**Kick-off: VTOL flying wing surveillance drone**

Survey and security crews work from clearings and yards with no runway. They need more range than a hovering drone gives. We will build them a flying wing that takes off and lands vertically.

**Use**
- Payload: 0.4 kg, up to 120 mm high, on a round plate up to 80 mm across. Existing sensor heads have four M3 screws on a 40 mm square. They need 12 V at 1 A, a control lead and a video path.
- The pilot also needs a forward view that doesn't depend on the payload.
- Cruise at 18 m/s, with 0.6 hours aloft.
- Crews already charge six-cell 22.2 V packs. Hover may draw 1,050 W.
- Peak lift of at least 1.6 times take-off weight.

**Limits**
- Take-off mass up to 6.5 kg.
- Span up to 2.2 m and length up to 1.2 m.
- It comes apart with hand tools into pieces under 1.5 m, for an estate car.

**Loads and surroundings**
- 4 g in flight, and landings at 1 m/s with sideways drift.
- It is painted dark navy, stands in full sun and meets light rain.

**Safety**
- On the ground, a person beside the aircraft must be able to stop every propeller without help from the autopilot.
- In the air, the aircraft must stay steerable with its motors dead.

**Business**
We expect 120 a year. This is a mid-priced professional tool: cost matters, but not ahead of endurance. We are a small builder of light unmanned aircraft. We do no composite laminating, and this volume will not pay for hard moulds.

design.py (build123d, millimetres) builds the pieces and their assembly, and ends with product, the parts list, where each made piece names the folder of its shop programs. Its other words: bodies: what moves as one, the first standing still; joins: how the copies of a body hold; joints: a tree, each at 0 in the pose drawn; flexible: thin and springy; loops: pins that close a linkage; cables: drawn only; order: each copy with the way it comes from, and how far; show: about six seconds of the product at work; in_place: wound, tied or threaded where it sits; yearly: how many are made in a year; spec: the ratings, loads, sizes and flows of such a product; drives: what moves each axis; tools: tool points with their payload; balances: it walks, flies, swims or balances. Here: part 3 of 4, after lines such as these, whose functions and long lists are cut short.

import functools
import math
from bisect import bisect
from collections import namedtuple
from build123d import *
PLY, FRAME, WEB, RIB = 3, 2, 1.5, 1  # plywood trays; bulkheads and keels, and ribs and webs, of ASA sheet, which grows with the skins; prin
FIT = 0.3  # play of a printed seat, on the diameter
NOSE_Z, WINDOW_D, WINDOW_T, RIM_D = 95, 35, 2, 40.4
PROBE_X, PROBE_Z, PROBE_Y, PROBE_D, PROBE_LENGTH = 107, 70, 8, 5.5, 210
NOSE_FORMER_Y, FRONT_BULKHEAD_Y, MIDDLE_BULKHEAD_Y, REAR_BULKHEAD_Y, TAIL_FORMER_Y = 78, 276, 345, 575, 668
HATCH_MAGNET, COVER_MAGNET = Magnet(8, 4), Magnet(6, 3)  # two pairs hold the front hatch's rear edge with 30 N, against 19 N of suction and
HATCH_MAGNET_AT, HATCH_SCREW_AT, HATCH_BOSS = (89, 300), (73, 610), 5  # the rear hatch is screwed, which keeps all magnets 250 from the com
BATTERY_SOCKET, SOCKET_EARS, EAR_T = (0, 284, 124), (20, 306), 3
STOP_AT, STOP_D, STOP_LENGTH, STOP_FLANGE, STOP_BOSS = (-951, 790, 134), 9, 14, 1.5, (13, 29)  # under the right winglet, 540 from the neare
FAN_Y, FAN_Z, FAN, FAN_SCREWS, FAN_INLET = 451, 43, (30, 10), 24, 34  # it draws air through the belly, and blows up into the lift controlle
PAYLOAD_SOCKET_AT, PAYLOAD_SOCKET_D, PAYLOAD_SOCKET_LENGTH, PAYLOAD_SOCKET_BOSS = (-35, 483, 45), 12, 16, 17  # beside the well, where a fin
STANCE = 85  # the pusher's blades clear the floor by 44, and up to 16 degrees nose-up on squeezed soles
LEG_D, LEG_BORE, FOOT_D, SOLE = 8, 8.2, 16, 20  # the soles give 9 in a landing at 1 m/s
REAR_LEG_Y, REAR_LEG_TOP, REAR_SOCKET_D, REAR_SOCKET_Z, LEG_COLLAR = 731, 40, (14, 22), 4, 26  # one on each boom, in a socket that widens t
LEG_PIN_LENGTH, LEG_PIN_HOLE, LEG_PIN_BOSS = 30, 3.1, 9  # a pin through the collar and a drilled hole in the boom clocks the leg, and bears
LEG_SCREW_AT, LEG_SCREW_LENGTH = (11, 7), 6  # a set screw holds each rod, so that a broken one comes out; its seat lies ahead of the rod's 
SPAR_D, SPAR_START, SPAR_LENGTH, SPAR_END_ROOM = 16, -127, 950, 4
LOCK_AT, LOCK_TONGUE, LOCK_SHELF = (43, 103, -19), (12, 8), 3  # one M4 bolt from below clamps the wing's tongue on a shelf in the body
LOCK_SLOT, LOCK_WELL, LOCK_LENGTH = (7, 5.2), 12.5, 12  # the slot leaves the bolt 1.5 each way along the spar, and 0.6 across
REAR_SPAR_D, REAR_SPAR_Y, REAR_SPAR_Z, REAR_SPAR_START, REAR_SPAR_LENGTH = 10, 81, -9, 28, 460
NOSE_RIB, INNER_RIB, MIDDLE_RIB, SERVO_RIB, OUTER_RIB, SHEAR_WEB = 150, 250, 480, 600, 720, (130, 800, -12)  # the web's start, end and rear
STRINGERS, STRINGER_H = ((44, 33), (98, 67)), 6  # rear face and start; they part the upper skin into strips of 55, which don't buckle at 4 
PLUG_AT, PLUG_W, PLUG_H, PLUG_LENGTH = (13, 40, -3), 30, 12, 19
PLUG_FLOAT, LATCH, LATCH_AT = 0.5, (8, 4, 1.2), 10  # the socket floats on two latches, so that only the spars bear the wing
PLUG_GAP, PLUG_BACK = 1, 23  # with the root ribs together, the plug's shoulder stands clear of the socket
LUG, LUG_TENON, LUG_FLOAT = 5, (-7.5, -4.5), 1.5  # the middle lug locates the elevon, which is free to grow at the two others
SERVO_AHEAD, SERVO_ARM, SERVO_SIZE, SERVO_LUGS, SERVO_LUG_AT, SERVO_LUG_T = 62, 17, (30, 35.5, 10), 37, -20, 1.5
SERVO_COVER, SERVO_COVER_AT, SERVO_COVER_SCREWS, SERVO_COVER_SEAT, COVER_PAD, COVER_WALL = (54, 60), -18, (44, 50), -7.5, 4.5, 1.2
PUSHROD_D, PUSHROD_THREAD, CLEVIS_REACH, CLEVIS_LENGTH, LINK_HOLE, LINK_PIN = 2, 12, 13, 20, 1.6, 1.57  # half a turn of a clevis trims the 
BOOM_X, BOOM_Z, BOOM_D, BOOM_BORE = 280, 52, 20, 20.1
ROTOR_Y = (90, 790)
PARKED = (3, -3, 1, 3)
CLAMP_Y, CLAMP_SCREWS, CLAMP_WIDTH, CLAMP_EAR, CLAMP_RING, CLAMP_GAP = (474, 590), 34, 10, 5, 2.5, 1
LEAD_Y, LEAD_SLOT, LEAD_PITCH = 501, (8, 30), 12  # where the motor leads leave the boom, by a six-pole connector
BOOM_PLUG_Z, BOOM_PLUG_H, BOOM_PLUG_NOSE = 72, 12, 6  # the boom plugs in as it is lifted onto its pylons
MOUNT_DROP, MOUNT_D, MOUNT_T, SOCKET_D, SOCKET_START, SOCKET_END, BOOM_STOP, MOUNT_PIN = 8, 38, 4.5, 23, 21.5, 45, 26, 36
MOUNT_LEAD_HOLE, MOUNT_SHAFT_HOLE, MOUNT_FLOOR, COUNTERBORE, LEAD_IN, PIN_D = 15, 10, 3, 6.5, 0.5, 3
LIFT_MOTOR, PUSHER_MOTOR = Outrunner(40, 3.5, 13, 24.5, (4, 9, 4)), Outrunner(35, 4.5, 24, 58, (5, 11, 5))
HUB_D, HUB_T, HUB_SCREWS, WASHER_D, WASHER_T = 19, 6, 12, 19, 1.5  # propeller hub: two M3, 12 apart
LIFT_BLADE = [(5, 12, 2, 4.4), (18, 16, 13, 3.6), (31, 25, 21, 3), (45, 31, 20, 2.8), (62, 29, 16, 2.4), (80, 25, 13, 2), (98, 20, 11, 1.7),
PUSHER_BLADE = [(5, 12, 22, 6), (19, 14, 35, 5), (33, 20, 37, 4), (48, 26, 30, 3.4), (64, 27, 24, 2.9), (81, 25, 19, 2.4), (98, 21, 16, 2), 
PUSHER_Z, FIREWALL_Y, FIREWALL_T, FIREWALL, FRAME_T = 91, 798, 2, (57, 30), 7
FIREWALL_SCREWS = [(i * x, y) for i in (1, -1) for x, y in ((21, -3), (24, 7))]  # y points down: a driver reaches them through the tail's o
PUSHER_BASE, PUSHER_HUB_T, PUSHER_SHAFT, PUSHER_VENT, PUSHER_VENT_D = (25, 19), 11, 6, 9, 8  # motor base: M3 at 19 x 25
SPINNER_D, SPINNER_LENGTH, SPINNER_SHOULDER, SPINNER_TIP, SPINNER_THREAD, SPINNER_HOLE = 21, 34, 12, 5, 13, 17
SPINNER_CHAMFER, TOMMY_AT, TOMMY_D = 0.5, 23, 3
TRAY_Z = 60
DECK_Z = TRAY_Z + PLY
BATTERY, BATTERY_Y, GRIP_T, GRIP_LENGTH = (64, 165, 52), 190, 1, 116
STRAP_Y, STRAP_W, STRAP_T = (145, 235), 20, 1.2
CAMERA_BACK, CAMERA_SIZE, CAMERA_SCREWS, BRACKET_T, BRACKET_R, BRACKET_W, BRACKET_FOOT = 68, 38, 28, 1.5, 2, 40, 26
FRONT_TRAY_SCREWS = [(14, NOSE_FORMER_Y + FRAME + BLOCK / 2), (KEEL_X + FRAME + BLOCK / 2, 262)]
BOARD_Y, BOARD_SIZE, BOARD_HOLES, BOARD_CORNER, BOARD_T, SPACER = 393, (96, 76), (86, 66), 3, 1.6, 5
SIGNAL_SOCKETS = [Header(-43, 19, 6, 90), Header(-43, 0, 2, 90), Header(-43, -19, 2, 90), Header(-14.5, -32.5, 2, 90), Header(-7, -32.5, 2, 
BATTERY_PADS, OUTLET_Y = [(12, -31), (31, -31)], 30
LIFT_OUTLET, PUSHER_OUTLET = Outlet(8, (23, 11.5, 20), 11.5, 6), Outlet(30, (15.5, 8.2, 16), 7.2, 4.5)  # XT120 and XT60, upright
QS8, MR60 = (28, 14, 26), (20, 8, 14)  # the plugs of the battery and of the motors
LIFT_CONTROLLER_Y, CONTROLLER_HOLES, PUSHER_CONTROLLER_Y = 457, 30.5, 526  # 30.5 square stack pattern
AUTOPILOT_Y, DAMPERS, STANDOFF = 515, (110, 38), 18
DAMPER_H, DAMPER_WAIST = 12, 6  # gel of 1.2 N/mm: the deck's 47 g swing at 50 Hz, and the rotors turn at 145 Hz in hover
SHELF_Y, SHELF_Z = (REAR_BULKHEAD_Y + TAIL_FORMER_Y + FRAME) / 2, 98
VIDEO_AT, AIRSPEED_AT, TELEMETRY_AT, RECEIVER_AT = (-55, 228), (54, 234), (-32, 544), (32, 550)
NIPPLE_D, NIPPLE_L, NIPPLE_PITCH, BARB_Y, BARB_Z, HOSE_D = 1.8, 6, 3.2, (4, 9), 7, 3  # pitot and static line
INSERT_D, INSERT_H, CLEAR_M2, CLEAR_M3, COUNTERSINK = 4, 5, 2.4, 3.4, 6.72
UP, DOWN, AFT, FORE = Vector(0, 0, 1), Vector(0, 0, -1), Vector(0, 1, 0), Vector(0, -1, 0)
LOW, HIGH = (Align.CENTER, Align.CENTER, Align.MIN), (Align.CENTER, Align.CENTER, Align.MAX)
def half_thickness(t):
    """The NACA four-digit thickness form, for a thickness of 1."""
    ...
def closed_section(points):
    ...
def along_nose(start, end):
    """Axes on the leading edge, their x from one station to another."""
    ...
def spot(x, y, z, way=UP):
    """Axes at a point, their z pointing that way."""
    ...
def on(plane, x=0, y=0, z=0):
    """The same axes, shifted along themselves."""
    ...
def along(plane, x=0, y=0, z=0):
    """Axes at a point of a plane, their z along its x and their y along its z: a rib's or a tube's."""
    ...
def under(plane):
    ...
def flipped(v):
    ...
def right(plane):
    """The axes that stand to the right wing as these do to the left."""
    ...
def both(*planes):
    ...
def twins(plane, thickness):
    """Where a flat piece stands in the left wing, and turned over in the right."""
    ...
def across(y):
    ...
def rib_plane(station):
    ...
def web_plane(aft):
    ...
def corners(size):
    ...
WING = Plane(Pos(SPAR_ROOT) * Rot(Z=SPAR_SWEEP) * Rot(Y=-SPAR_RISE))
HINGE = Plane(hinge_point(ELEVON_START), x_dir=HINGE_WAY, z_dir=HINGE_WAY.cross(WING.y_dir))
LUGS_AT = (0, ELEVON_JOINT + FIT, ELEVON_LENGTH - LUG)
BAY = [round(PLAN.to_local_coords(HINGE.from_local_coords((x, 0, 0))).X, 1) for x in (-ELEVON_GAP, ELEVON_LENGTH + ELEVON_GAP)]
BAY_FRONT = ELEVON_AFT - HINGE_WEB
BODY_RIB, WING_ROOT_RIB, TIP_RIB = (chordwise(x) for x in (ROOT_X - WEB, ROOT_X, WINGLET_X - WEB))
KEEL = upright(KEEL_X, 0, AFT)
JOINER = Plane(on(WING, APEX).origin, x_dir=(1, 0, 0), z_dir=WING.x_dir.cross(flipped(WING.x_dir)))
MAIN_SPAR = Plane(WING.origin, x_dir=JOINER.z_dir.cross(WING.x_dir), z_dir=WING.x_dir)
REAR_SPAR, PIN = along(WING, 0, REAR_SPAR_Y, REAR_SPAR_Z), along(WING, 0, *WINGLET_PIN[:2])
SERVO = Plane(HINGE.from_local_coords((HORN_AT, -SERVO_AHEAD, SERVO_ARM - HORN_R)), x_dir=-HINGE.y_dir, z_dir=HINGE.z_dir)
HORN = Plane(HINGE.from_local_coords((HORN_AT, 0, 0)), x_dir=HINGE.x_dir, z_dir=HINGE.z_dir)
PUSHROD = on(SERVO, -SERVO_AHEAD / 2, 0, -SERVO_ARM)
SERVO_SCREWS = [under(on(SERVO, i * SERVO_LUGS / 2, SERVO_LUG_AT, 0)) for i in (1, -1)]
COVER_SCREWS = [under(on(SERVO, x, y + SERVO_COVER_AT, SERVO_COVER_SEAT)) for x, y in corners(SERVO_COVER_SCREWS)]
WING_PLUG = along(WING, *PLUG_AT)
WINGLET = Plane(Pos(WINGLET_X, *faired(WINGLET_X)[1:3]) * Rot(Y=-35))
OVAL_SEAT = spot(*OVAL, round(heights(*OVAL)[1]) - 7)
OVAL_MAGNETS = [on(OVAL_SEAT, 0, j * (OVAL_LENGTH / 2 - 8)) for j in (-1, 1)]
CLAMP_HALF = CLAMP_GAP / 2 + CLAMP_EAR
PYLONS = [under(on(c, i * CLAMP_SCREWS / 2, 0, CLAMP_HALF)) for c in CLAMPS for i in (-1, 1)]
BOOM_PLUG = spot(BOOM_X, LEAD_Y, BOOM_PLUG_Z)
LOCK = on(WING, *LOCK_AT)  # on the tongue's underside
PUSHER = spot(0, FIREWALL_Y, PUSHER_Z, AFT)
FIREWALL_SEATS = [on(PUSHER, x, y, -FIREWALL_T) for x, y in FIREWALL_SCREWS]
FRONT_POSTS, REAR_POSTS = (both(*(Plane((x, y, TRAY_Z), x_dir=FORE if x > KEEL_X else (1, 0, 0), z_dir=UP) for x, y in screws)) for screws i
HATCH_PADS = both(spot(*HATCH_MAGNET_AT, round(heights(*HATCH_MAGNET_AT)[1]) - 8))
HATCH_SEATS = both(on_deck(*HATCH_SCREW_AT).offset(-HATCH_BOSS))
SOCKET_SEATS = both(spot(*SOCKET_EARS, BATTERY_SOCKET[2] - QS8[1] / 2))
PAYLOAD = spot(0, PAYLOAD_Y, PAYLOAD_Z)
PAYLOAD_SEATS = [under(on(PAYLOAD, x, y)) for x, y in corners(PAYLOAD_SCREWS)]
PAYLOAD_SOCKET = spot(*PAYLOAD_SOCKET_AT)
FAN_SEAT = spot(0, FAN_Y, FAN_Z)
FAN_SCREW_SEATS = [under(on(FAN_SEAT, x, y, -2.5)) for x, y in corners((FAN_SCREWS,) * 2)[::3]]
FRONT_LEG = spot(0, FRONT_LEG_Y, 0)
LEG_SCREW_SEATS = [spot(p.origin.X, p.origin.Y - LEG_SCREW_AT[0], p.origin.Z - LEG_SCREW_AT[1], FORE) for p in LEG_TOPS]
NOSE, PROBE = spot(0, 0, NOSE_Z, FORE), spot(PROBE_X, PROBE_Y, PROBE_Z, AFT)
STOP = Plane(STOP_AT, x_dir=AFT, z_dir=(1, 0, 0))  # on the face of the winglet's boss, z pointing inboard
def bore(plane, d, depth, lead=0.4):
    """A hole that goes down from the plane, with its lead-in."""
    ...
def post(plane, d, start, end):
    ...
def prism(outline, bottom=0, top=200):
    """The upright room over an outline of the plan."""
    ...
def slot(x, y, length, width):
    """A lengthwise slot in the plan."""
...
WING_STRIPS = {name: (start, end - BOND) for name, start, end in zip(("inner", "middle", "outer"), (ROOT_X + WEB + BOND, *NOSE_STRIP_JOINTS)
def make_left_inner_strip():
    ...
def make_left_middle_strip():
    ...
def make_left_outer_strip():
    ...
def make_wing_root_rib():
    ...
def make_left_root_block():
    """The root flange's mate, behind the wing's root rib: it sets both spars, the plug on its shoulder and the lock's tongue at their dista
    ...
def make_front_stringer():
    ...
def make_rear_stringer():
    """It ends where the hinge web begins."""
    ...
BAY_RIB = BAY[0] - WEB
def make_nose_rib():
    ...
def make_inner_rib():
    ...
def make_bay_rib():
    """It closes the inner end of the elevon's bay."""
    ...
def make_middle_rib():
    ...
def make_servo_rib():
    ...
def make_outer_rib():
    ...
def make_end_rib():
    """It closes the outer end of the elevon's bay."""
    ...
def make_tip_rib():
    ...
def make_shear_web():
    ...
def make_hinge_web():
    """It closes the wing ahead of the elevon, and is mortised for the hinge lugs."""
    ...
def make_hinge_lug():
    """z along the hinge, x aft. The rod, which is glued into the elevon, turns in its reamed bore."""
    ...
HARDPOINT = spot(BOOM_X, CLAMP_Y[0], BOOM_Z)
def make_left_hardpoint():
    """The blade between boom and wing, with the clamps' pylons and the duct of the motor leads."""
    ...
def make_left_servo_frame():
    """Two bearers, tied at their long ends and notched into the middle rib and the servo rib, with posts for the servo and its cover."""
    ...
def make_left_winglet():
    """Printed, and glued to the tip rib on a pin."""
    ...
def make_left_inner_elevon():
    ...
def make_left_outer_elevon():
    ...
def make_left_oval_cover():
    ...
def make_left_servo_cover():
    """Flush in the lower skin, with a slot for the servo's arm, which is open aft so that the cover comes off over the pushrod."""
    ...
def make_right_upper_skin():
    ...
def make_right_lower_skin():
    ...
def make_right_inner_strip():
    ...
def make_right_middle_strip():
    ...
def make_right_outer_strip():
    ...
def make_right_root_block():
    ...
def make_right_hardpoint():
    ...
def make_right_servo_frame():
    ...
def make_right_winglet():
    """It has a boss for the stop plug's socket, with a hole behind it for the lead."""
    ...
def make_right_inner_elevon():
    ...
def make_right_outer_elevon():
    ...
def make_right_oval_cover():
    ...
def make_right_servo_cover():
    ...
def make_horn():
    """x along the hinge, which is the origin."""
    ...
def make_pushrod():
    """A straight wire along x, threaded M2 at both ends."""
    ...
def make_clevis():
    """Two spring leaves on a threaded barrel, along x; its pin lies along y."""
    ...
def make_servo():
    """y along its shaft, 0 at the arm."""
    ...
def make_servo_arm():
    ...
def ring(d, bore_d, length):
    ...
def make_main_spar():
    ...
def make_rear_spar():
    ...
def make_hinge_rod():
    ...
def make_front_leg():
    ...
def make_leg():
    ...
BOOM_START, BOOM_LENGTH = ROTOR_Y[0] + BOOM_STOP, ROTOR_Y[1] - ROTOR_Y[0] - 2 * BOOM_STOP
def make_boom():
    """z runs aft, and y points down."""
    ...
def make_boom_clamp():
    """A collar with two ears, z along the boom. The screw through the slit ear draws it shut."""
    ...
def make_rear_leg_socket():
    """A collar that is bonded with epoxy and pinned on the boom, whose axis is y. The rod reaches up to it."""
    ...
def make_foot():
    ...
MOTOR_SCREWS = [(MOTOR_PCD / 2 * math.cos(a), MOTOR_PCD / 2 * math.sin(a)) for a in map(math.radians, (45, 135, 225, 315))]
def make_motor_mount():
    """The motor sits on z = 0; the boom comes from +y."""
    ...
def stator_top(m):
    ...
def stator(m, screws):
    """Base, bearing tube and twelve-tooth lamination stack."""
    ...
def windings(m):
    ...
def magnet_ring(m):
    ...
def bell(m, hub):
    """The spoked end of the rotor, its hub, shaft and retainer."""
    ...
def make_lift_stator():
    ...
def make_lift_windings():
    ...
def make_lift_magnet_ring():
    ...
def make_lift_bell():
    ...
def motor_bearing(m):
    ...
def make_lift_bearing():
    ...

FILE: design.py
PUSHER_SCREWS = [(PUSHER_BASE[0] / 2, 0), (0, PUSHER_BASE[1] / 2), (-PUSHER_BASE[0] / 2, 0), (0, -PUSHER_BASE[1] / 2)]


def make_pusher_stator():
    """Its base is a cross: air passes three of the gaps, and the leads the fourth."""
    with BuildPart() as part:
        add(stator(PUSHER_MOTOR, PUSHER_SCREWS))
        with BuildSketch(), PolarLocations(PUSHER_VENT * math.sqrt(2) + PUSHER_VENT_D / 2, 4, 45):
            SlotCenterToCenter(PUSHER_VENT_D, PUSHER_VENT_D)
        extrude(amount=PUSHER_MOTOR.base, mode=Mode.SUBTRACT)
    return part.part


def make_pusher_windings():
    return windings(PUSHER_MOTOR)


def make_pusher_magnet_ring():
    return magnet_ring(PUSHER_MOTOR)


def make_pusher_bell():
    with BuildPart() as part:
        add(bell(PUSHER_MOTOR, 16))
        add(post(spot(0, 0, PUSHER_MOTOR.seat), PUSHER_SHAFT, 0, PUSHER_HUB_T + 11))
        chamfer(part.edges().sort_by(Axis.Z)[-1], 0.6)
    return part.part


def make_pusher_bearing():
    return motor_bearing(PUSHER_MOTOR)


def blade_section(radius, chord, angle, thickness, height, hand):
    points = []
    for k in range(-7, 8):
        t = 1 - math.cos(math.pi * k / 14)
        up = math.copysign(thickness * half_thickness(t) + 0.2 * t, k) + 0.12 * chord * t * (1 - t) - 0.02 * chord
        p = Vector(radius, chord * (0.5 - t), up).rotate(Axis.X, angle)
        points.append(Vector(radius, hand * (p.Y - max(chord - 12, 0) / 8), p.Z + height))
    return closed_section(points)


def propeller(rows, hub_t, hand):
    """Two twisted blades that pull along +z; hand is 1 if they turn anticlockwise about it."""
    blade = Solid.make_loft([blade_section(*row, hub_t / 2 + min(row[0] - rows[0][0], 24) / 30, hand) for row in rows])
    with BuildPart() as part:
        Cylinder(HUB_D / 2, hub_t, align=LOW)
        with PolarLocations(0, 2):
            add(blade)
    return part.part


def lift_propeller(hand):
    with BuildPart() as part:
        add(propeller(LIFT_BLADE, HUB_T, hand))
        add([post(spot(x, 0, 0), d, 0, HUB_T) for x, d in ((-HUB_SCREWS / 2, 3.2), (0, LIFT_MOTOR.bearing[0] + 0.05), (HUB_SCREWS / 2, 3.2))], mode=Mode.SUBTRACT)
    return part.part


def make_clockwise_propeller():
    return lift_propeller(-1)


def make_anticlockwise_propeller():
    return lift_propeller(1)


def make_pusher_propeller():
    with BuildPart() as part:
        add(propeller(PUSHER_BLADE, PUSHER_HUB_T, 1))
        add(post(Plane.XY, PUSHER_SHAFT + 0.1, 0, PUSHER_HUB_T), mode=Mode.SUBTRACT)
    return part.part


def make_propeller_washer():
    with BuildPart() as washer:
        with BuildSketch():
            Circle(WASHER_D / 2)
            with GridLocations(HUB_SCREWS, 1, 2, 1):
                Circle(CLEAR_M3 / 2, mode=Mode.SUBTRACT)
        extrude(amount=WASHER_T)
    return washer.part


# the spinner's flank is an arc that meets both its cylinder and its round tip
SPINNER_RUN, SPINNER_RISE = SPINNER_LENGTH - SPINNER_TIP - SPINNER_SHOULDER, SPINNER_D / 2 - SPINNER_TIP
SPINNER_ARC = SPINNER_TIP + (SPINNER_RUN ** 2 + SPINNER_RISE ** 2) / (2 * SPINNER_RISE)
SPINNER_LEAN = math.asin(SPINNER_RUN / (SPINNER_ARC - SPINNER_TIP))
SPINNER_BLEND = (SPINNER_TIP * math.cos(SPINNER_LEAN), SPINNER_LENGTH - SPINNER_TIP * (1 - math.sin(SPINNER_LEAN)))

def make_spinner():
    """The pusher's nut, set with a tommy bar. Its M6 is left-handed, so that the propeller's drag tightens it."""
    r, core = SPINNER_D / 2, PUSHER_SHAFT / 2 - 0.5
    with BuildPart() as spinner:
        with BuildSketch(Plane.XZ):
            with BuildLine():
                Polyline((0, SPINNER_LENGTH), (0, SPINNER_HOLE + core * math.tan(math.radians(31))), (core, SPINNER_HOLE), (core, SPINNER_THREAD), (PUSHER_SHAFT / 2, SPINNER_THREAD),
                         (PUSHER_SHAFT / 2, 0), (r - SPINNER_CHAMFER, 0), (r, SPINNER_CHAMFER), (r, SPINNER_SHOULDER))
                RadiusArc((r, SPINNER_SHOULDER), SPINNER_BLEND, -SPINNER_ARC)
                RadiusArc(SPINNER_BLEND, (0, SPINNER_LENGTH), -SPINNER_TIP)
            make_face()
        revolve(axis=Axis.Z)
        add(post(spot(0, 0, TOMMY_AT, AFT), TOMMY_D, -r, r), mode=Mode.SUBTRACT)
    return spinner.part


def make_firewall():
    """It is screwed on from aft, and comes out with its motor. Air passes through its vents, and above and below it."""
    with BuildPart() as plate:
        with BuildSketch():
            RectangleRounded(*FIREWALL, 8)
            Circle(5, mode=Mode.SUBTRACT)
            with Locations(*FIREWALL_SCREWS, *PUSHER_SCREWS):
                Circle(CLEAR_M3 / 2, mode=Mode.SUBTRACT)
            with GridLocations(2 * PUSHER_VENT, 2 * PUSHER_VENT, 2, 2):
                Circle(PUSHER_VENT_D / 2, mode=Mode.SUBTRACT)
        extrude(amount=FIREWALL_T)
    return plate.part


def make_lead_bush():
    """It lines the vent through which the pusher's leads pass."""
    with BuildPart() as bush:
        Cylinder(PUSHER_VENT_D / 2 + 0.15, FIREWALL_T, align=LOW)
        Cylinder(PUSHER_VENT_D / 2 + 1.2, 1.5, align=HIGH)
        Cylinder(3.1, 10, mode=Mode.SUBTRACT)
    return bush.part


# ================================================================ trays and brackets
BOARD_SCREWS = [(x, y + BOARD_Y) for x, y in corners(BOARD_HOLES)] + [(x, y + LIFT_CONTROLLER_Y) for x, y in corners((CONTROLLER_HOLES,) * 2)]
DAMPER_PLACES = [(x, y + AUTOPILOT_Y) for x, y in corners(DAMPERS)]


def tray(side, screws, slots):
    """A plywood floor, alike on both sides of x = 0. slots: x, y, width, length."""
    with BuildPart() as floor:
        with BuildSketch() as outline:
            Polygon(*side, *[(-x, y) for x, y in side[::-1]], align=None)
            fillet(outline.vertices(), 4)
            for place in screws:
                with Locations(place):
                    Circle(CLEAR_M3 / 2, mode=Mode.SUBTRACT)
            for x, y, width, length in slots:
                with Locations((x, y)):
                    RectangleRounded(width, length, min(width, length, 20) * 0.3, mode=Mode.SUBTRACT)
        extrude(amount=PLY)
    return floor.part


def make_battery_tray():
    """The air from the belly's inlets rises through its side windows, one of them ahead of the video transmitter."""
    straps = [(i * (BATTERY[0] / 2 + 1.5), y, 5, STRAP_W + 2) for i in (-1, 1) for y in STRAP_Y]
    windows = [(0, BATTERY_Y, 36, 60), (0, 114, 32, 32), (0, 257, 44, 14), *((i * 47, 184, 16, 32) for i in (-1, 1))]
    return tray([(25, 74), (25, 96), (44, 120), (72, 196), (72, 272)], [(p.origin.X, p.origin.Y) for p in FRONT_POSTS], straps + windows)


def make_equipment_tray():
    """The lift controller's heat sink hangs through it."""
    screws = [(p.origin.X, p.origin.Y) for p in REAR_POSTS] + BOARD_SCREWS + DAMPER_PLACES
    windows = [(0, BOARD_Y, 72, 58), (0, LIFT_CONTROLLER_Y, LIFT_SINK[0] + 1, LIFT_SINK[1] + 10), *((i * 35, 476, 22, 80) for i in (-1, 1))]
    return tray([(62, FRAME_JOINT + 2), (62, 538), (38, REAR_BULKHEAD_Y - 2)], screws, windows)


def make_autopilot_deck():
    x, y = DAMPERS[0] / 2 + 7, DAMPERS[1] / 2 + 7
    return tray([(x, -y), (x, y)], corners(DAMPERS), [(0, 0, 66, 26)])


def make_compass_shelf():
    """It is glued across the rear bulkhead and the tail former."""
    y = SHELF_Y - REAR_BULKHEAD_Y + 3
    return tray([(18, -y), (27, -20), (27, 20), (18, y)], [], [(0, 0, 24, 24), *((0, j * 33, 22, 14) for j in (-1, 1))])


def make_grip_pad():
    with BuildPart() as strip:
        with BuildSketch():
            RectangleRounded(BATTERY[0] - 8, GRIP_LENGTH, 5)
            RectangleRounded(36, 60, 6, mode=Mode.SUBTRACT)
        extrude(amount=GRIP_T)
    return strip.part


BRACKET_H, BRACKET_HOLE, BRACKET_CORNER = NOSE_Z - DECK_Z + CAMERA_SIZE / 2, 14, 3
BRACKET_SCREWS = [(i * FRONT_TRAY_SCREWS[0][0], FRONT_TRAY_SCREWS[0][1] - CAMERA_BACK) for i in (-1, 1)]


def make_camera_bracket():
    """An angle of sheet: the camera lies against y = 0, the foot on z = 0."""
    with BuildPart() as bracket:
        with BuildSketch(Plane.YZ) as section:
            Polygon((0, 0), (BRACKET_FOOT, 0), (BRACKET_FOOT, BRACKET_T), (BRACKET_T, BRACKET_T), (BRACKET_T, BRACKET_H), (0, BRACKET_H), align=None)
            fillet(section.vertices().sort_by_distance((BRACKET_T, BRACKET_T, 0))[0], BRACKET_R)
            fillet(section.vertices().sort_by_distance((0, 0, 0))[0], BRACKET_R + BRACKET_T)
        extrude(amount=BRACKET_W / 2, both=True)
        fillet(bracket.edges().filter_by(Axis.Y).group_by(Axis.Z)[-1] + bracket.edges().filter_by(Axis.Z).group_by(Axis.Y)[-1], BRACKET_CORNER)
        with Locations(spot(0, 0, NOSE_Z - DECK_Z, FORE)):
            Hole(BRACKET_HOLE / 2, 3)
            with Locations(*corners((CAMERA_SCREWS,) * 2)):
                Hole(CLEAR_M2 / 2, 3)
        with Locations(*BRACKET_SCREWS):
            Hole(CLEAR_M3 / 2, 3)
    return bracket.part


def make_power_board():
    with BuildPart() as board:
        with BuildSketch():
            RectangleRounded(*BOARD_SIZE, BOARD_CORNER)
            with Locations(*corners(BOARD_HOLES)):
                Circle(1.6, mode=Mode.SUBTRACT)
            with Locations(*BATTERY_PADS):
                Circle(2.2, mode=Mode.SUBTRACT)
            for outlet in (LIFT_OUTLET, PUSHER_OUTLET):
                with Locations((outlet.x, OUTLET_Y)), GridLocations(outlet.pitch, 1, 2, 1):
                    Circle(outlet.hole / 2, mode=Mode.SUBTRACT)
            with Locations((SIGNAL_SOCKETS[1].x - HEADER_OFFSET, SIGNAL_SOCKETS[1].y)), GridLocations(1, SERVO_HEADER_PITCH, 1, 2):
                Circle(0.85, mode=Mode.SUBTRACT)
        extrude(amount=BOARD_T)
    return board.part


# ================================================================ bought units
def case(width, length, height, r=2):
    with BuildPart() as box:
        Box(width, length, height, align=LOW)
        fillet(box.edges().filter_by(Axis.Z), r)
        chamfer(box.faces().sort_by(Axis.Z)[-1].edges(), min(r / 2, 1))
    return box.part


def radio(size, aerial_at, aerial):
    with BuildPart() as unit:
        add(case(*size))
        add([post(spot(*aerial_at, size[2]), 7, 0, 8), post(spot(*aerial_at, size[2]), 4.5, 8, aerial)])
        fillet(unit.edges().sort_by(Axis.Z)[-1], 2)
    return unit.part


def make_battery():
    with BuildPart() as pack:
        Box(*BATTERY, align=LOW)
        fillet(pack.edges(), 4)
    return pack.part


def make_strap():
    """z = 0 is the tray's underside."""
    height = PLY + GRIP_T + BATTERY[2]
    with BuildPart() as strap:
        with BuildSketch(Plane.XZ) as loop:
            for grow, mode in ((STRAP_T, Mode.ADD), (0, Mode.SUBTRACT)):
                with BuildSketch(mode=Mode.PRIVATE) as side, Locations((0, height / 2)):
                    Rectangle(BATTERY[0] + 2 * grow, height + 2 * grow)
                    fillet(side.vertices().group_by(Axis.Y)[-1], 4 + grow)
                    fillet(side.vertices().group_by(Axis.Y)[0], 1 + grow)
                add(side.sketch, mode=mode)
        extrude(amount=STRAP_W / 2, both=True)
    return strap.part


PLUG_GRIP = 0.04


def connector_mouth(plane, size):
    return plug_room(plane, size[0] - 2, size[1] - 2, -7.5, 0)


def connector_socket(width, height, length):
    """Its mouth is z = 0, and it reaches down from there."""
    with BuildPart() as socket:
        add(plug_room(Plane.XY, width, height, -length, 0))
        add(connector_mouth(Plane.XY, (width, height)), mode=Mode.SUBTRACT)
    return socket.part


def connector_plug(width, height, length):
    with BuildPart() as plug:
        add(plug_room(Plane.XY, width - 2 + PLUG_GRIP, height - 2 + PLUG_GRIP, -7, 0))
        chamfer(plug.faces().sort_by(Axis.Z)[0].edges(), min(height / 15, 0.8))
        add(plug_room(Plane.XY, width, height, 0, length))
    return plug.part


def make_wing_socket():
    width, length, height = LATCH
    with BuildPart() as socket:
        add(connector_socket(PLUG_W, PLUG_H, PLUG_LENGTH))
        with BuildSketch(Plane.YZ):
            Polygon((PLUG_H / 2, -LATCH_AT), (PLUG_H / 2, -LATCH_AT - length), (PLUG_H / 2 + height, -LATCH_AT - 1), (PLUG_H / 2 + height, -LATCH_AT), align=None)
            mirror(about=Plane.YZ)
        extrude(amount=width / 2, both=True)
    return socket.part


def make_wing_plug():
    return connector_plug(PLUG_W, PLUG_H, PLUG_BACK)


def boom_connector(inset, bottom, top):
    """The section that fills the boom's slot and the wing's duct."""
    width, length = (size - FIT - 2 * inset for size in LEAD_SLOT)
    return prism(slot(0, 0, length, width), bottom, top)


def make_boom_socket():
    """Its mouth is z = 0, and faces down."""
    with BuildPart() as socket:
        add(boom_connector(0, 0, BOOM_PLUG_H))
        add(boom_connector(1, 0, BOOM_PLUG_NOSE + 0.5), mode=Mode.SUBTRACT)
    return socket.part


def make_boom_plug():
    """Its hollow boot keeps the leads off the edge of the boom's slot."""
    with BuildPart() as plug:
        add(boom_connector(1 - PLUG_GRIP / 2, 0, BOOM_PLUG_NOSE))
        chamfer(plug.faces().sort_by(Axis.Z)[-1].edges(), 0.5)
        add(boom_connector(0, -BOOM_PLUG_H, 0))
        add(boom_connector(1, -BOOM_PLUG_H, -BOOM_PLUG_H / 2), mode=Mode.SUBTRACT)
    return plug.part


def make_battery_socket():
    """It hangs on the power board's leads; with its two screws out, it leaves with the equipment tray."""
    x, z = SOCKET_EARS[0], BATTERY_SOCKET[1] - SOCKET_EARS[1]
    with BuildPart() as socket:
        add(connector_socket(*QS8))
        with BuildSketch(spot(0, -QS8[1] / 2, z, AFT)):
            SlotCenterToCenter(2 * x, 8)
            with GridLocations(2 * x, 1, 2, 1):
                Circle(CLEAR_M3 / 2, mode=Mode.SUBTRACT)
        extrude(amount=EAR_T)
    return socket.part


def make_battery_plug():
    return connector_plug(*QS8)


def make_lift_socket():
    return connector_socket(*LIFT_OUTLET.size)


def make_lift_plug():
    return connector_plug(*LIFT_OUTLET.size)


def make_power_socket():
    return connector_socket(*PUSHER_OUTLET.size)


def make_power_plug():
    return connector_plug(*PUSHER_OUTLET.size)


def make_phase_plug():
    return connector_plug(*MR60)


def make_pusher_plug():
    return connector_plug(*MR60)


HEADER_H, HEADER_PITCH, HEADER_OFFSET, SERVO_HEADER_H, SERVO_HEADER_PITCH = 10, 2.5, 0.5, 16, 3.96
PAYLOAD_HEADER_H, PAYLOAD_HEADER_PITCH = 8, 2


def locking_header(poles):
    """JST XA, with its plug latched in it; the row of poles lies along x."""
    with BuildPart() as part:
        Box(HEADER_PITCH * poles + 2.5, 6.4, 7.6, align=LOW)
        Box(HEADER_PITCH * poles + 0.8, 4.1, HEADER_H, align=LOW)
    return part.part


def make_autopilot_header():
    return locking_header(SIGNAL_SOCKETS[0].poles)


def make_servo_header():
    """JST VH, with its plug in it."""
    with BuildPart() as part:
        Box(2 * SERVO_HEADER_PITCH, 8.5, 9.4, align=LOW)
        Box(2 * SERVO_HEADER_PITCH, 6.5, SERVO_HEADER_H, align=LOW)
    return part.part


def make_video_header():
    """JST XH, with its plug in it."""
    poles = SIGNAL_SOCKETS[2].poles
    with BuildPart() as part:
        Box(HEADER_PITCH * poles + 2.4, 5.75, 7, align=LOW)
        Box(HEADER_PITCH * poles + 0.8, 4.1, HEADER_H, align=LOW)
    return part.part


def make_payload_header():
    """JST PH, with its plug in it. No other header has its pitch, so that the payload's lead goes in only behind its own fuse."""
    poles = SIGNAL_SOCKETS[3].poles
    with BuildPart() as part:
        Box(PAYLOAD_HEADER_PITCH * poles + 1.9, 4.5, 6, align=LOW)
        Box(PAYLOAD_HEADER_PITCH * poles + 1.8, 3.4, PAYLOAD_HEADER_H, align=LOW)
    return part.part


def make_stop_header():
    return locking_header(SIGNAL_SOCKETS[5].poles)


LIFT_CONTROLLER, LIFT_SINK, PUSHER_CONTROLLER, AUTOPILOT = (58, 46, 10), (21, 46, 14), (30, 52, 12), (85, 44, 14)
VIDEO, AIRSPEED, TELEMETRY, RECEIVER, COMPASS = (33, 48, 10), (20, 28, 10), (24, 48, 11), (16, 28, 6), (50, 14)
# the motors' sockets, in each controller's own axes
PHASE_MOUTHS = [Plane((i * LIFT_CONTROLLER[0] / 2, j * (MR60[0] + 1) / 2, 5.5), x_dir=(0, i, 0), z_dir=(i, 0, 0)) for i in (1, -1) for j in (-1, 1)]
PUSHER_MOUTH = Plane((0, PUSHER_CONTROLLER[1] / 2, PUSHER_CONTROLLER[2] / 2), x_dir=(-1, 0, 0), z_dir=AFT)


def make_lift_controller():
    """Its transistors lie on a heat sink under the board. In the fan's air that gives 2 K/W, so that the 21 W of hover warm it by 42 K."""
    width, length, height = LIFT_CONTROLLER
    with BuildPart() as unit:
        with BuildSketch():
            RectangleRounded(width, length, 1)
            with Locations(*corners((CONTROLLER_HOLES,) * 2)):
                Circle(1.6, mode=Mode.SUBTRACT)
        extrude(amount=BOARD_T)
        Box(22, length - 6, height, align=LOW)
        with GridLocations(width - 9, 1, 2, 1):
            Box(9, length - 3, height, align=LOW)
        add([connector_mouth(p, MR60) for p in PHASE_MOUTHS], mode=Mode.SUBTRACT)
        Box(*LIFT_SINK[:2], 2, align=HIGH)
        with GridLocations(4, 1, 6, 1):
            Box(1, *LIFT_SINK[1:], align=HIGH)
    return unit.part


def make_fan():
    """It blows along z."""
    width, height = FAN
    with BuildPart() as unit:
        with BuildSketch():
            RectangleRounded(width, width, 2)
            Circle(width / 2 - 1, mode=Mode.SUBTRACT)
            Circle(7)
            with PolarLocations(10.5, 7):
                Rectangle(9, 1.5, rotation=20)
            with Locations(*corners((FAN_SCREWS,) * 2)):
                Circle(1.15, mode=Mode.SUBTRACT)
        extrude(amount=height)
    return unit.part


def make_payload_socket():
    """Its flange lies on z = 0, its body inside, toward +z."""
    with BuildPart() as socket:
        Cylinder(PAYLOAD_SOCKET_D / 2, PAYLOAD_SOCKET_LENGTH, align=LOW)
        Cylinder(PAYLOAD_SOCKET_D / 2 + 1.5, 2, align=HIGH)
        add(bore(under(Plane.XY.offset(-2)), PAYLOAD_SOCKET_D - 3, 9), mode=Mode.SUBTRACT)
    return socket.part


def make_pusher_controller():
    width, length, height = PUSHER_CONTROLLER
    with BuildPart() as unit:
        add(case(width, length, height))
        with Locations((0, 2, height)), GridLocations(4, 1, 6, 1):
            Box(2, 26, 3, align=HIGH, mode=Mode.SUBTRACT)
        add(connector_mouth(PUSHER_MOUTH, MR60), mode=Mode.SUBTRACT)
    return unit.part


def make_autopilot():
    width, length, height = AUTOPILOT
    with BuildPart() as unit:
        add(case(width, length, height, 4))
        with Locations((0, 0, height)), GridLocations(14, 28, 5, 2):  # spare ports
            Box(10, 4.4, 4, align=HIGH, mode=Mode.SUBTRACT)
    return unit.part


def make_video_transmitter():
    """A 30 mm fan blows down through its fins: 3 K/W, so that 8 W warm it by 25 K."""
    sink, fins, fan = spot(0, -8, VIDEO[2]), 10, 7
    with BuildPart() as unit:
        add(radio(VIDEO, (-10, 18), 45))
        with Locations(sink), GridLocations(3.6, 1, 9, 1):
            Box(1.2, 30, fins, align=LOW)
        with BuildSketch(sink.offset(fins)):
            RectangleRounded(30, 30, 2)
            Circle(14, mode=Mode.SUBTRACT)
            Circle(7)
            with PolarLocations(10.5, 7):
                Rectangle(9, 1.5, rotation=20)
        extrude(amount=fan)
    return unit.part


def make_telemetry_radio():
    return radio(TELEMETRY, (0, 16), 45)


def make_receiver():
    return radio(RECEIVER, (0, 8), 40)


def make_airspeed_sensor():
    with BuildPart() as unit:
        add(case(*AIRSPEED))
        add([post(Plane((AIRSPEED[0] / 2, y, BARB_Z), z_dir=(1, 0, 0)), NIPPLE_D, 0, NIPPLE_L) for y in BARB_Y])
    return unit.part


def make_compass():
    with BuildPart() as puck:
        Cylinder(COMPASS[0] / 2, COMPASS[1], align=LOW)
        fillet(puck.edges().sort_by(Axis.Z)[-1], 4)
    return puck.part


def make_camera():
    """z points forward from its back."""
    with BuildPart() as camera:
        add(case(CAMERA_SIZE, CAMERA_SIZE, 38, 4))
        Cylinder(15, 50, align=LOW)
        Cylinder(14, CAMERA_BACK - 4, align=LOW)
        add(post(spot(0, 0, CAMERA_BACK - 4), 23, -1.5, 0), mode=Mode.SUBTRACT)
        add([post(spot(x, y, 0), 2, 0, 5) for x, y in corners((CAMERA_SCREWS,) * 2)], mode=Mode.SUBTRACT)
    return camera.part


def make_probe():
    """z runs aft from its tip, and ends in the pitot and the static nipple."""
    with BuildPart() as probe:
        with BuildSketch(Plane.XZ):
            Polygon((0.8, 0), (1.5, 0), (PROBE_D / 2 - 0.3, 5), (PROBE_D / 2, 40), (PROBE_D / 2, PROBE_LENGTH), (0, PROBE_LENGTH), (0, PROBE_LENGTH - 2), (0.8, PROBE_LENGTH - 2), align=None)
        revolve(axis=Axis.Z)
        with Locations((0, 0, PROBE_LENGTH)), GridLocations(NIPPLE_PITCH, 1, 2, 1):
            Cylinder(NIPPLE_D / 2, NIPPLE_L, align=LOW)
    return probe.part


def make_stop_socket():
    """Its flange lies on z = 0, its body inside, toward +z."""
    with BuildPart() as socket:
        Cylinder(STOP_D / 2, STOP_LENGTH, align=LOW)
        Cylinder(STOP_D / 2 + 1.5, STOP_FLANGE, align=HIGH)
        add(bore(under(Plane.XY.offset(-STOP_FLANGE)), STOP_D - 3, 9), mode=Mode.SUBTRACT)
    return socket.part


def make_stop_plug():
    """Its shoulder lies on z = 0, its nose toward +z; a finger goes through its ring."""
    with BuildPart() as plug:
        Cylinder((STOP_D - 3 + PLUG_GRIP) / 2, 7, align=LOW)
        chamfer(plug.edges().sort_by(Axis.Z)[-1], 0.5)
        Cylinder(STOP_D / 2 + 1.5, 5, align=HIGH)
        with BuildSketch(Plane.XZ), Locations((0, -17)):
            Circle(14)
            Circle(10.5, mode=Mode.SUBTRACT)
        extrude(amount=2, both=True)
    return plug.part


def make_standoff():
    with BuildPart() as pillar:
        with BuildSketch():
            RegularPolygon(2.75, 6, major_radius=False)
            Circle(1.5, mode=Mode.SUBTRACT)
        extrude(amount=STANDOFF)
    return pillar.part


def make_damper():
    with BuildPart() as bobbin:
        with BuildSketch(Plane.XZ):
            Polygon((0, -5), (1.5, -5), (1.5, 0), (4, 0), (4, 1), (DAMPER_WAIST / 2, 2), (DAMPER_WAIST / 2, DAMPER_H - 4), (4, DAMPER_H - 3), (4, DAMPER_H),
                    (1.5, DAMPER_H), (1.5, DAMPER_H - 4), (0, DAMPER_H - 4), align=None)
        revolve(axis=Axis.Z)
    return bobbin.part


def make_spacer():
    return ring(6, 3.2, SPACER)


def disc_magnet(size):
    with BuildPart() as magnet:
        Cylinder(size.d / 2, size.h, align=LOW)
        chamfer(magnet.edges().filter_by(GeomType.CIRCLE), 0.2)
    return magnet.part


def make_hatch_magnet():
    return disc_magnet(HATCH_MAGNET)


def make_cover_magnet():
    return disc_magnet(COVER_MAGNET)


def dowel(length):
    with BuildPart() as pin:
        Cylinder(PIN_D / 2, length, align=LOW)
        chamfer(pin.edges().filter_by(GeomType.CIRCLE), 0.3)
    return pin.part


def insert(d, length):
    with BuildPart() as bush:
        Cylinder(d / 2 + 0.5, length, align=HIGH)
        Cylinder(d / 2, length, align=HIGH, mode=Mode.SUBTRACT)
    return bush.part


def screw(d, length, head, height, key, dome=0.0, point=0.3):
    with BuildPart() as part:
        Cylinder(head / 2, height, align=LOW)
        fillet(part.edges().sort_by(Axis.Z)[-1], dome or 0.3)
        Cylinder(d / 2, length, align=HIGH)
        chamfer(part.edges().sort_by(Axis.Z)[0], point)
        with BuildSketch(Plane.XY.offset(height)):
            RegularPolygon(key / 2, 6, major_radius=False)
        extrude(amount=-0.55 * height, mode=Mode.SUBTRACT)
    return part.part


def button_screw(length):
    return screw(3, length, 5.7, 1.65, 2, 1.4)


def cap_screw(length):
    return screw(3, length, 5.5, 3, 2.5)


def make_hatch_screw():
    with BuildPart() as part:
        with BuildSketch(Plane.XZ):
            Polygon((0, 0), (0, -10), (1.2, -10), (1.5, -9.7), (1.5, 1.5 - COUNTERSINK / 2), (COUNTERSINK / 2, 0), align=None)
        revolve(axis=Axis.Z)
        with BuildSketch():
            RegularPolygon(1, 6, major_radius=False)
        extrude(amount=-1.3, mode=Mode.SUBTRACT)
    return part.part


def make_wing_lock_bolt():
    with BuildPart() as bolt:
        add(screw(4, LOCK_LENGTH, 7.2, 2.2, 2.5, 1.3))
        Cylinder(4.7, 0.8, align=LOW)
    return bolt.part


def make_leg_screw():
    with BuildPart() as part:
        Cylinder(1.5, LEG_SCREW_LENGTH, align=HIGH)
        chamfer(part.edges().sort_by(Axis.Z)[0], 0.5)
        with BuildSketch():
            RegularPolygon(0.75, 6, major_radius=False)
        extrude(amount=-2, mode=Mode.SUBTRACT)
    return part.part


def make_jam_nut():
    with BuildPart() as nut:
        with BuildSketch():
            RegularPolygon(2, 6, major_radius=False)
            Circle(PUSHROD_D / 2, mode=Mode.SUBTRACT)
        extrude(amount=1.6)
    return nut.part


def make_lock_nut():
    with BuildPart() as nut:
        with BuildSketch():
            RegularPolygon(2.75, 6, major_radius=False)
        extrude(amount=2.4)
        Cylinder(2.5, 4, align=LOW)
        Cylinder(1.5, 4, align=LOW, mode=Mode.SUBTRACT)
    return nut.part


# ================================================================ where the copies stand
MOTOR_Z = BOOM_Z - MOUNT_DROP
ROTOR_NAMES = ("front left rotor", "front right rotor", "rear right rotor", "rear left rotor")
MOUNTS = [Plane((i * BOOM_X, ROTOR_Y[rear], MOTOR_Z), x_dir=(1 - 2 * rear, 0, 0), z_dir=UP) for i, rear in ((1, 0), (-1, 0), (-1, 1), (1, 1))]
ROTORS = [Plane(Pos(m.origin) * Rot(Z=angle)) for m, angle in zip(MOUNTS, PARKED)]
HUBS = [r.offset(LIFT_MOTOR.seat) for r in ROTORS]
PUSHER_HUB = PUSHER.offset(PUSHER_MOTOR.seat + PUSHER_HUB_T)
LEGS = [FRONT_LEG, *both(spot(BOOM_X, REAR_LEG_Y, 0))]
BOARD_TOP = DECK_Z + SPACER + BOARD_T
LIFT_MOUTH, POWER_MOUTH = (spot(outlet.x, BOARD_Y + OUTLET_Y, BOARD_TOP + outlet.size[2]) for outlet in (LIFT_OUTLET, PUSHER_OUTLET))
HEADERS = [Plane(Pos(h.x, h.y + BOARD_Y, BOARD_TOP) * Rot(Z=h.angle)) for h in SIGNAL_SOCKETS]
LIFT_CONTROLLER_SEAT, PUSHER_CONTROLLER_SEAT = spot(0, LIFT_CONTROLLER_Y, DECK_Z + SPACER), spot(0, PUSHER_CONTROLLER_Y, DECK_Z)
PHASE_PLUGS, PUSHER_PLUG = [Plane(LIFT_CONTROLLER_SEAT.location * p.location) for p in PHASE_MOUTHS], Plane(PUSHER_CONTROLLER_SEAT.location * PUSHER_MOUTH.location)
AUTOPILOT_Z = DECK_Z + STANDOFF + DAMPER_H + PLY
CAMERA = spot(0, CAMERA_BACK, NOSE_Z, FORE)
TRAY_POSTS = FRONT_POSTS + REAR_POSTS
CLEVISES = [Plane(on(rod, i * SERVO_AHEAD / 2).origin, x_dir=rod.x_dir * -i, z_dir=rod.z_dir) for rod in both(PUSHROD) for i in (1, -1)]
STANDING = Pos(Z=STANCE)


def placed(plane):
    """Where those axes are when the aircraft stands on its legs."""
    return STANDING * plane.location


def standing(point):
    return list(Vector(point) + UP * STANCE)


def copies(shape, planes):
    return [placed(p) * shape for p in planes]


if __name__ == "__main__":
    assembly = Compound(children=[
        STANDING * make_lower_body_skin(),  # Lower body skin-1
        STANDING * make_upper_body_skin(),  # Upper body skin-1
        STANDING * make_front_hatch(),  # Front hatch-1
        STANDING * make_rear_hatch(),  # Rear hatch-1
        STANDING * make_front_hatch_frame(),  # Front hatch frame-1
        STANDING * make_rear_hatch_frame(),  # Rear hatch frame-1
        STANDING * make_front_hatch_seal(),  # Front hatch seal-1
        STANDING * make_rear_hatch_seal(),  # Rear hatch seal-1
        *copies(make_hatch_screw(), [p.offset(HATCH_BOSS) for p in HATCH_SEATS]),  # Hatch screw
        placed(along_nose(*BODY_STRIP)) * make_left_body_strip(),  # Left body strip-1
        placed(right(along_nose(*BODY_STRIP))) * make_right_body_strip(),  # Right body strip-1
        placed(NOSE) * make_nose_rim(),  # Nose rim-1
        placed(NOSE.offset(0.5 - WINDOW_T)) * make_window(),  # Window-1
        placed(PROBE) * make_probe_mount(),  # Probe mount-1
        placed(PROBE) * make_probe(),  # Probe-1
        placed(across(NOSE_FORMER_Y)) * make_nose_former(),  # Nose former-1
        placed(across(FRONT_BULKHEAD_Y)) * make_front_bulkhead(),  # Front bulkhead-1
        placed(across(MIDDLE_BULKHEAD_Y)) * make_middle_bulkhead(),  # Middle bulkhead-1
        placed(across(REAR_BULKHEAD_Y)) * make_rear_bulkhead(),  # Rear bulkhead-1
        placed(across(TAIL_FORMER_Y)) * make_tail_former(),  # Tail former-1
        *copies(make_keel(), twins(KEEL, FRAME)),  # Keel
        *copies(make_body_root_rib(), twins(BODY_RIB, WEB)),  # Body root rib
        STANDING * make_spar_box(),  # Spar box-1
        placed(JOINER) * make_spar_joiner(),  # Spar joiner-1
        placed(WING) * make_left_root_flange(),  # Left root flange-1
        placed(right(WING)) * make_right_root_flange(),  # Right root flange-1
        placed(PAYLOAD) * make_payload_mount(),  # Payload mount-1
        placed(PAYLOAD_SOCKET) * make_payload_socket(),  # Payload socket-1
        placed(FAN_SEAT) * make_fan_inlet(),  # Fan inlet-1
        placed(FAN_SEAT) * make_fan(),  # Fan-1
        *copies(screw(2.9, 9.5, 5.5, 2.4, 2, 1.1, 1.1), FAN_SCREW_SEATS),  # Fan screw
        *copies(make_tray_block(), TRAY_POSTS),  # Tray block
        placed(FRONT_LEG) * make_front_leg_socket(),  # Front leg socket-1
        placed(PUSHER) * make_firewall_frame(),  # Firewall frame-1
        *copies(make_wing_root_rib(), twins(WING_ROOT_RIB, WEB)),  # Wing root rib
        placed(WING) * make_left_root_block(),  # Left root block-1
        placed(right(WING)) * make_right_root_block(),  # Right root block-1
        *copies(make_nose_rib(), twins(rib_plane(NOSE_RIB), WEB)),  # Nose rib
        *copies(make_inner_rib(), twins(rib_plane(INNER_RIB), WEB)),  # Inner rib
        *copies(make_bay_rib(), twins(rib_plane(BAY_RIB), WEB)),  # Bay rib
        *copies(make_middle_rib(), twins(rib_plane(MIDDLE_RIB), WEB)),  # Middle rib
        *copies(make_servo_rib(), twins(rib_plane(SERVO_RIB), WEB)),  # Servo rib
        *copies(make_outer_rib(), twins(rib_plane(OUTER_RIB), WEB)),  # Outer rib
        *copies(make_end_rib(), twins(rib_plane(BAY[1]), WEB)),  # End rib
        *copies(make_tip_rib(), twins(TIP_RIB, WEB)),  # Tip rib
        *copies(make_shear_web(), twins(web_plane(SHEAR_WEB[2]), WEB)),  # Shear web
        *copies(make_hinge_web(), twins(web_plane(BAY_FRONT), WEB)),  # Hinge web
        *copies(make_front_stringer(), twins(web_plane(STRINGERS[0][0]), WEB)),  # Front stringer
        *copies(make_rear_stringer(), twins(web_plane(STRINGERS[1][0]), WEB)),  # Rear stringer
        *copies(make_hinge_lug(), [twins(along(HINGE, x), LUG)[side] for side in (0, 1) for x in LUGS_AT]),  # Hinge lug
        STANDING * make_left_upper_skin(),  # Left upper skin-1
        STANDING * make_left_lower_skin(),  # Left lower skin-1

        placed(along_nose(*WING_STRIPS["inner"])) * make_left_inner_strip(),  # Left inner strip-1
        placed(along_nose(*WING_STRIPS["middle"])) * make_left_middle_strip(),  # Left middle strip-1
        placed(along_nose(*WING_STRIPS["outer"])) * make_left_outer_strip(),  # Left outer strip-1
        placed(HARDPOINT) * make_left_hardpoint(),  # Left hardpoint-1
        placed(SERVO) * make_left_servo_frame(),  # Left servo frame-1
        placed(WINGLET) * make_left_winglet(),  # Left winglet-1
        placed(HINGE) * make_left_inner_elevon(),  # Left inner elevon-1
        placed(HINGE) * make_left_outer_elevon(),  # Left outer elevon-1
        placed(OVAL_SEAT) * make_left_oval_cover(),  # Left oval cover-1
        placed(SERVO) * make_left_servo_cover(),  # Left servo cover-1
        STANDING * make_right_upper_skin(),  # Right upper skin-1
        STANDING * make_right_lower_skin(),  # Right lower skin-1
        placed(right(along_nose(*WING_STRIPS["inner"]))) * make_right_inner_strip(),  # Right inner strip-1
        placed(right(along_nose(*WING_STRIPS["middle"]))) * make_right_middle_strip(),  # Right middle strip-1
        placed(right(along_nose(*WING_STRIPS["outer"]))) * make_right_outer_strip(),  # Right outer strip-1
        placed(right(HARDPOINT)) * make_right_hardpoint(),  # Right hardpoint-1
        placed(right(SERVO)) * make_right_servo_frame(),  # Right servo frame-1
        placed(right(WINGLET)) * make_right_winglet(),  # Right winglet-1
        placed(right(HINGE)) * make_right_inner_elevon(),  # Right inner elevon-1
        placed(right(HINGE)) * make_right_outer_elevon(),  # Right outer elevon-1
        placed(right(OVAL_SEAT)) * make_right_oval_cover(),  # Right oval cover-1
        placed(right(SERVO)) * make_right_servo_cover(),  # Right servo cover-1
        *copies(make_main_spar(), both(MAIN_SPAR.offset(SPAR_START))),  # Main spar
        *copies(make_rear_spar(), both(REAR_SPAR.offset(REAR_SPAR_START))),  # Rear spar
        *copies(make_hinge_rod(), both(along(HINGE))),  # Hinge rod
        *copies(make_wing_socket(), both(WING_PLUG)),  # Wing socket
        *copies(make_wing_plug(), both(WING_PLUG.offset(PLUG_GAP))),  # Wing plug
        *copies(insert(4, 6), both(LOCK.offset(LOCK_TONGUE[1]))),  # Lock insert
        *copies(make_wing_lock_bolt(), both(under(LOCK.offset(-LOCK_SHELF)))),  # Wing lock bolt
        *copies(make_servo(), both(SERVO)),  # Servo
        *copies(make_servo_arm(), both(SERVO)),  # Servo arm
        *copies(make_horn(), both(HORN)),  # Horn
        *copies(make_pushrod(), both(PUSHROD)),  # Pushrod
        *copies(make_clevis(), CLEVISES),  # Clevis
        *copies(make_jam_nut(), [along(p, CLEVIS_LENGTH) for p in CLEVISES]),  # Jam nut
        *copies(screw(2.2, 6.5, 4.2, 1.8, 1.5, 0.9, 0.8), both(*(p.offset(SERVO_LUG_T) for p in SERVO_SCREWS))),  # Servo screw
        *copies(screw(2.2, 9.5, 4.2, 1.8, 1.5, 0.9, 0.8), both(*(p.offset(COVER_PAD) for p in COVER_SCREWS))),  # Cover screw
        *copies(make_boom(), both(spot(BOOM_X, BOOM_START, BOOM_Z, AFT))),  # Boom
        *copies(make_boom_clamp(), [Plane((i * BOOM_X, y, BOOM_Z), x_dir=(i, 0, 0), z_dir=FORE) for i in (1, -1) for y in CLAMP_Y]),  # Boom clamp
        *copies(cap_screw(16), both(*(p.offset(2 * CLAMP_HALF) for p in PYLONS))),  # Clamp screw
        *copies(make_boom_socket(), both(BOOM_PLUG)),  # Boom socket
        *copies(make_boom_plug(), both(BOOM_PLUG)),  # Boom plug
        *copies(make_rear_leg_socket(), [p.offset(BOOM_Z) for p in LEGS[1:]]),  # Rear leg socket
        *copies(dowel(LEG_PIN_LENGTH), [along(p, -LEG_PIN_LENGTH / 2, 0, BOOM_Z) for p in LEGS[1:]]),  # Leg pin
        placed(FRONT_LEG.offset(SOLE - STANCE)) * make_front_leg(),  # Front leg-1
        *copies(make_leg(), [p.offset(SOLE - STANCE) for p in LEGS[1:]]),  # Leg
        *copies(make_leg_screw(), [p.offset(LEG_D / 2 + LEG_SCREW_LENGTH - LEG_SCREW_AT[0]) for p in LEG_SCREW_SEATS]),  # Leg screw
        *copies(make_foot(), [p.offset(-STANCE) for p in LEGS]),  # Foot
        *copies(make_motor_mount(), MOUNTS),  # Motor mount
        *copies(dowel(6), [on(m, 0, MOUNT_PIN, MOUNT_DROP - SOCKET_D / 2) for m in MOUNTS]),  # Mount pin
        *copies(make_lift_stator(), MOUNTS),  # Lift stator
        *copies(make_lift_windings(), MOUNTS),  # Lift windings
        *copies(make_lift_bearing(), [m.offset(z) for m in MOUNTS for z in (1, stator_top(LIFT_MOTOR) - LIFT_MOTOR.bearing[2])]),  # Lift bearing
        *copies(make_lift_magnet_ring(), ROTORS),  # Lift magnet ring
        *copies(make_lift_bell(), ROTORS),  # Lift bell
        *copies(button_screw(6), [under(on(m, x, y, -MOUNT_FLOOR)) for m in MOUNTS for x, y in MOTOR_SCREWS]),  # Motor screw
        *copies(make_clockwise_propeller(), HUBS[0::2]),  # Clockwise propeller
        *copies(make_anticlockwise_propeller(), HUBS[1::2]),  # Anticlockwise propeller
        *copies(make_propeller_washer(), [h.offset(HUB_T) for h in HUBS]),  # Propeller washer
        *copies(button_screw(12), [on(h, i * HUB_SCREWS / 2, 0, HUB_T + WASHER_T) for h in HUBS for i in (-1, 1)]),  # Propeller screw
        placed(PUSHER.offset(-FIREWALL_T)) * make_firewall(),  # Firewall-1
        placed(on(PUSHER, PUSHER_VENT, PUSHER_VENT, -FIREWALL_T)) * make_lead_bush(),  # Lead bush-1
        placed(PUSHER) * make_pusher_stator(),  # Pusher stator-1
        placed(PUSHER) * make_pusher_windings(),  # Pusher windings-1
        *copies(make_pusher_bearing(), [PUSHER.offset(z) for z in (1, stator_top(PUSHER_MOTOR) - PUSHER_MOTOR.bearing[2])]),  # Pusher bearing
        placed(PUSHER) * make_pusher_magnet_ring(),  # Pusher magnet ring-1
        placed(PUSHER) * make_pusher_bell(),  # Pusher bell-1
        placed(under(PUSHER_HUB)) * make_pusher_propeller(),  # Pusher propeller-1
        placed(PUSHER_HUB) * make_spinner(),  # Spinner-1
        *copies(cap_screw(6), [under(on(PUSHER, x, y, -FIREWALL_T)) for x, y in PUSHER_SCREWS] + [p.offset(FIREWALL_T) for p in FIREWALL_SEATS]),  # Firewall screw
        placed(spot(0, 0, TRAY_Z)) * make_battery_tray(),  # Battery tray-1
        placed(spot(0, 0, TRAY_Z)) * make_equipment_tray(),  # Equipment tray-1
        placed(spot(0, AUTOPILOT_Y, AUTOPILOT_Z - PLY)) * make_autopilot_deck(),  # Autopilot deck-1
        placed(spot(0, SHELF_Y, SHELF_Z)) * make_compass_shelf(),  # Compass shelf-1
        *copies(button_screw(8), [p.offset(PLY + BRACKET_T * (p.origin.Y < BATTERY_Y)) for p in TRAY_POSTS]),  # Tray screw
        *copies(insert(3, INSERT_H), TRAY_POSTS + FIREWALL_SEATS + both(*PYLONS) + SOCKET_SEATS + HATCH_SEATS + PAYLOAD_SEATS + LEG_SCREW_SEATS),  # Insert
        *copies(make_hatch_magnet(), [p.offset(z) for z in (-HATCH_MAGNET.h, 0) for p in HATCH_PADS]),  # Hatch magnet
        *copies(make_cover_magnet(), [p.offset(z) for z in (-COVER_MAGNET.h, 0) for p in both(*OVAL_MAGNETS)]),  # Cover magnet
        placed(spot(0, BATTERY_Y, DECK_Z)) * make_grip_pad(),  # Grip pad-1
        placed(spot(0, BATTERY_Y, DECK_Z + GRIP_T)) * make_battery(),  # Battery-1
        *copies(make_strap(), [spot(0, y, TRAY_Z) for y in STRAP_Y]),  # Strap
        placed(spot(*BATTERY_SOCKET, FORE)) * make_battery_socket(),  # Battery socket-1
        placed(spot(*BATTERY_SOCKET, FORE)) * make_battery_plug(),  # Battery plug-1
        *copies(button_screw(8), [p.offset(EAR_T) for p in SOCKET_SEATS]),  # Socket screw
        placed(spot(0, CAMERA_BACK, DECK_Z)) * make_camera_bracket(),  # Camera bracket-1
        placed(CAMERA) * make_camera(),  # Camera-1
        *copies(screw(2, 5, 4, 1.6, 1.5, 0.8, 0.2), [under(on(CAMERA, x, y, -BRACKET_T)) for x, y in corners((CAMERA_SCREWS,) * 2)]),  # Camera screw
        placed(spot(*VIDEO_AT, DECK_Z)) * make_video_transmitter(),  # Video transmitter-1
        placed(spot(*AIRSPEED_AT, DECK_Z)) * make_airspeed_sensor(),  # Airspeed sensor-1
        placed(spot(0, BOARD_Y, DECK_Z + SPACER)) * make_power_board(),  # Power board-1
        placed(LIFT_MOUTH) * make_lift_socket(),  # Lift socket-1
        placed(LIFT_MOUTH) * make_lift_plug(),  # Lift plug-1
        placed(POWER_MOUTH) * make_power_socket(),  # Power socket-1
        placed(POWER_MOUTH) * make_power_plug(),  # Power plug-1
        placed(HEADERS[0]) * make_autopilot_header(),  # Autopilot header-1
        placed(HEADERS[1]) * make_servo_header(),  # Servo header-1
        *copies(make_video_header(), [HEADERS[2], HEADERS[4]]),  # Video header
        placed(HEADERS[3]) * make_payload_header(),  # Payload header-1
        placed(HEADERS[5]) * make_stop_header(),  # Stop header-1
        placed(LIFT_CONTROLLER_SEAT) * make_lift_controller(),  # Lift controller-1
        *copies(make_phase_plug(), PHASE_PLUGS),  # Phase plug
        placed(PUSHER_CONTROLLER_SEAT) * make_pusher_controller(),  # Pusher controller-1
        placed(PUSHER_PLUG) * make_pusher_plug(),  # Pusher plug-1
        *copies(make_spacer(), [spot(x, y, DECK_Z) for x, y in BOARD_SCREWS]),  # Spacer
        *copies(button_screw(16), [spot(x, y, BOARD_TOP) for x, y in BOARD_SCREWS]),  # Board screw
        *copies(make_lock_nut(), [spot(x, y, TRAY_Z, DOWN) for x, y in BOARD_SCREWS]),  # Lock nut
        *copies(make_standoff(), [spot(x, y, DECK_Z) for x, y in DAMPER_PLACES]),  # Standoff
        *copies(button_screw(8), [spot(x, y, TRAY_Z, DOWN) for x, y in DAMPER_PLACES]),  # Standoff screw
        *copies(make_damper(), [spot(x, y, DECK_Z + STANDOFF) for x, y in DAMPER_PLACES]),  # Damper
        *copies(button_screw(6), [spot(x, y, AUTOPILOT_Z) for x, y in DAMPER_PLACES]),  # Deck screw
        placed(spot(0, AUTOPILOT_Y, AUTOPILOT_Z)) * make_autopilot(),  # Autopilot-1
        placed(spot(*TELEMETRY_AT, DECK_Z)) * make_telemetry_radio(),  # Telemetry radio-1
        placed(spot(*RECEIVER_AT, DECK_Z)) * make_receiver(),  # Receiver-1
        placed(spot(0, SHELF_Y, SHELF_Z + PLY)) * make_compass(),  # Compass-1
        placed(STOP) * make_stop_socket(),  # Stop socket-1
        placed(STOP.offset(-STOP_FLANGE)) * make_stop_plug(),  # Stop plug-1
    ])


# ================================================================ wiring
def cable(d, finish, *path):
    """A cable along a line of corners, each rounded to a little over three diameters."""
    path = [Vector(p) for p in path]
    ways = [(b - a).normalized() for a, b in zip(path, path[1:])]
    through = [(path[0], ways[0])]
    for corner, before, after in zip(path[1:], ways, ways[1:]):
        reach = max(3.3 * d * math.tan(math.radians(before.get_angle(after)) / 2), d)
        through += [(corner - before * reach, before), (corner + after * reach, after)]
    through.append((path[-1], ways[-1]))
    return {"d": d, "finish": finish, "through": [["frame", [round(v, 2) for v in standing(p)], [round(v, 3) for v in way]] for p, way in through]}


def pair(d, finish, *path):
    return [cable(d, finish, *path), cable(d, finish, *(flipped(Vector(p)) for p in path))]
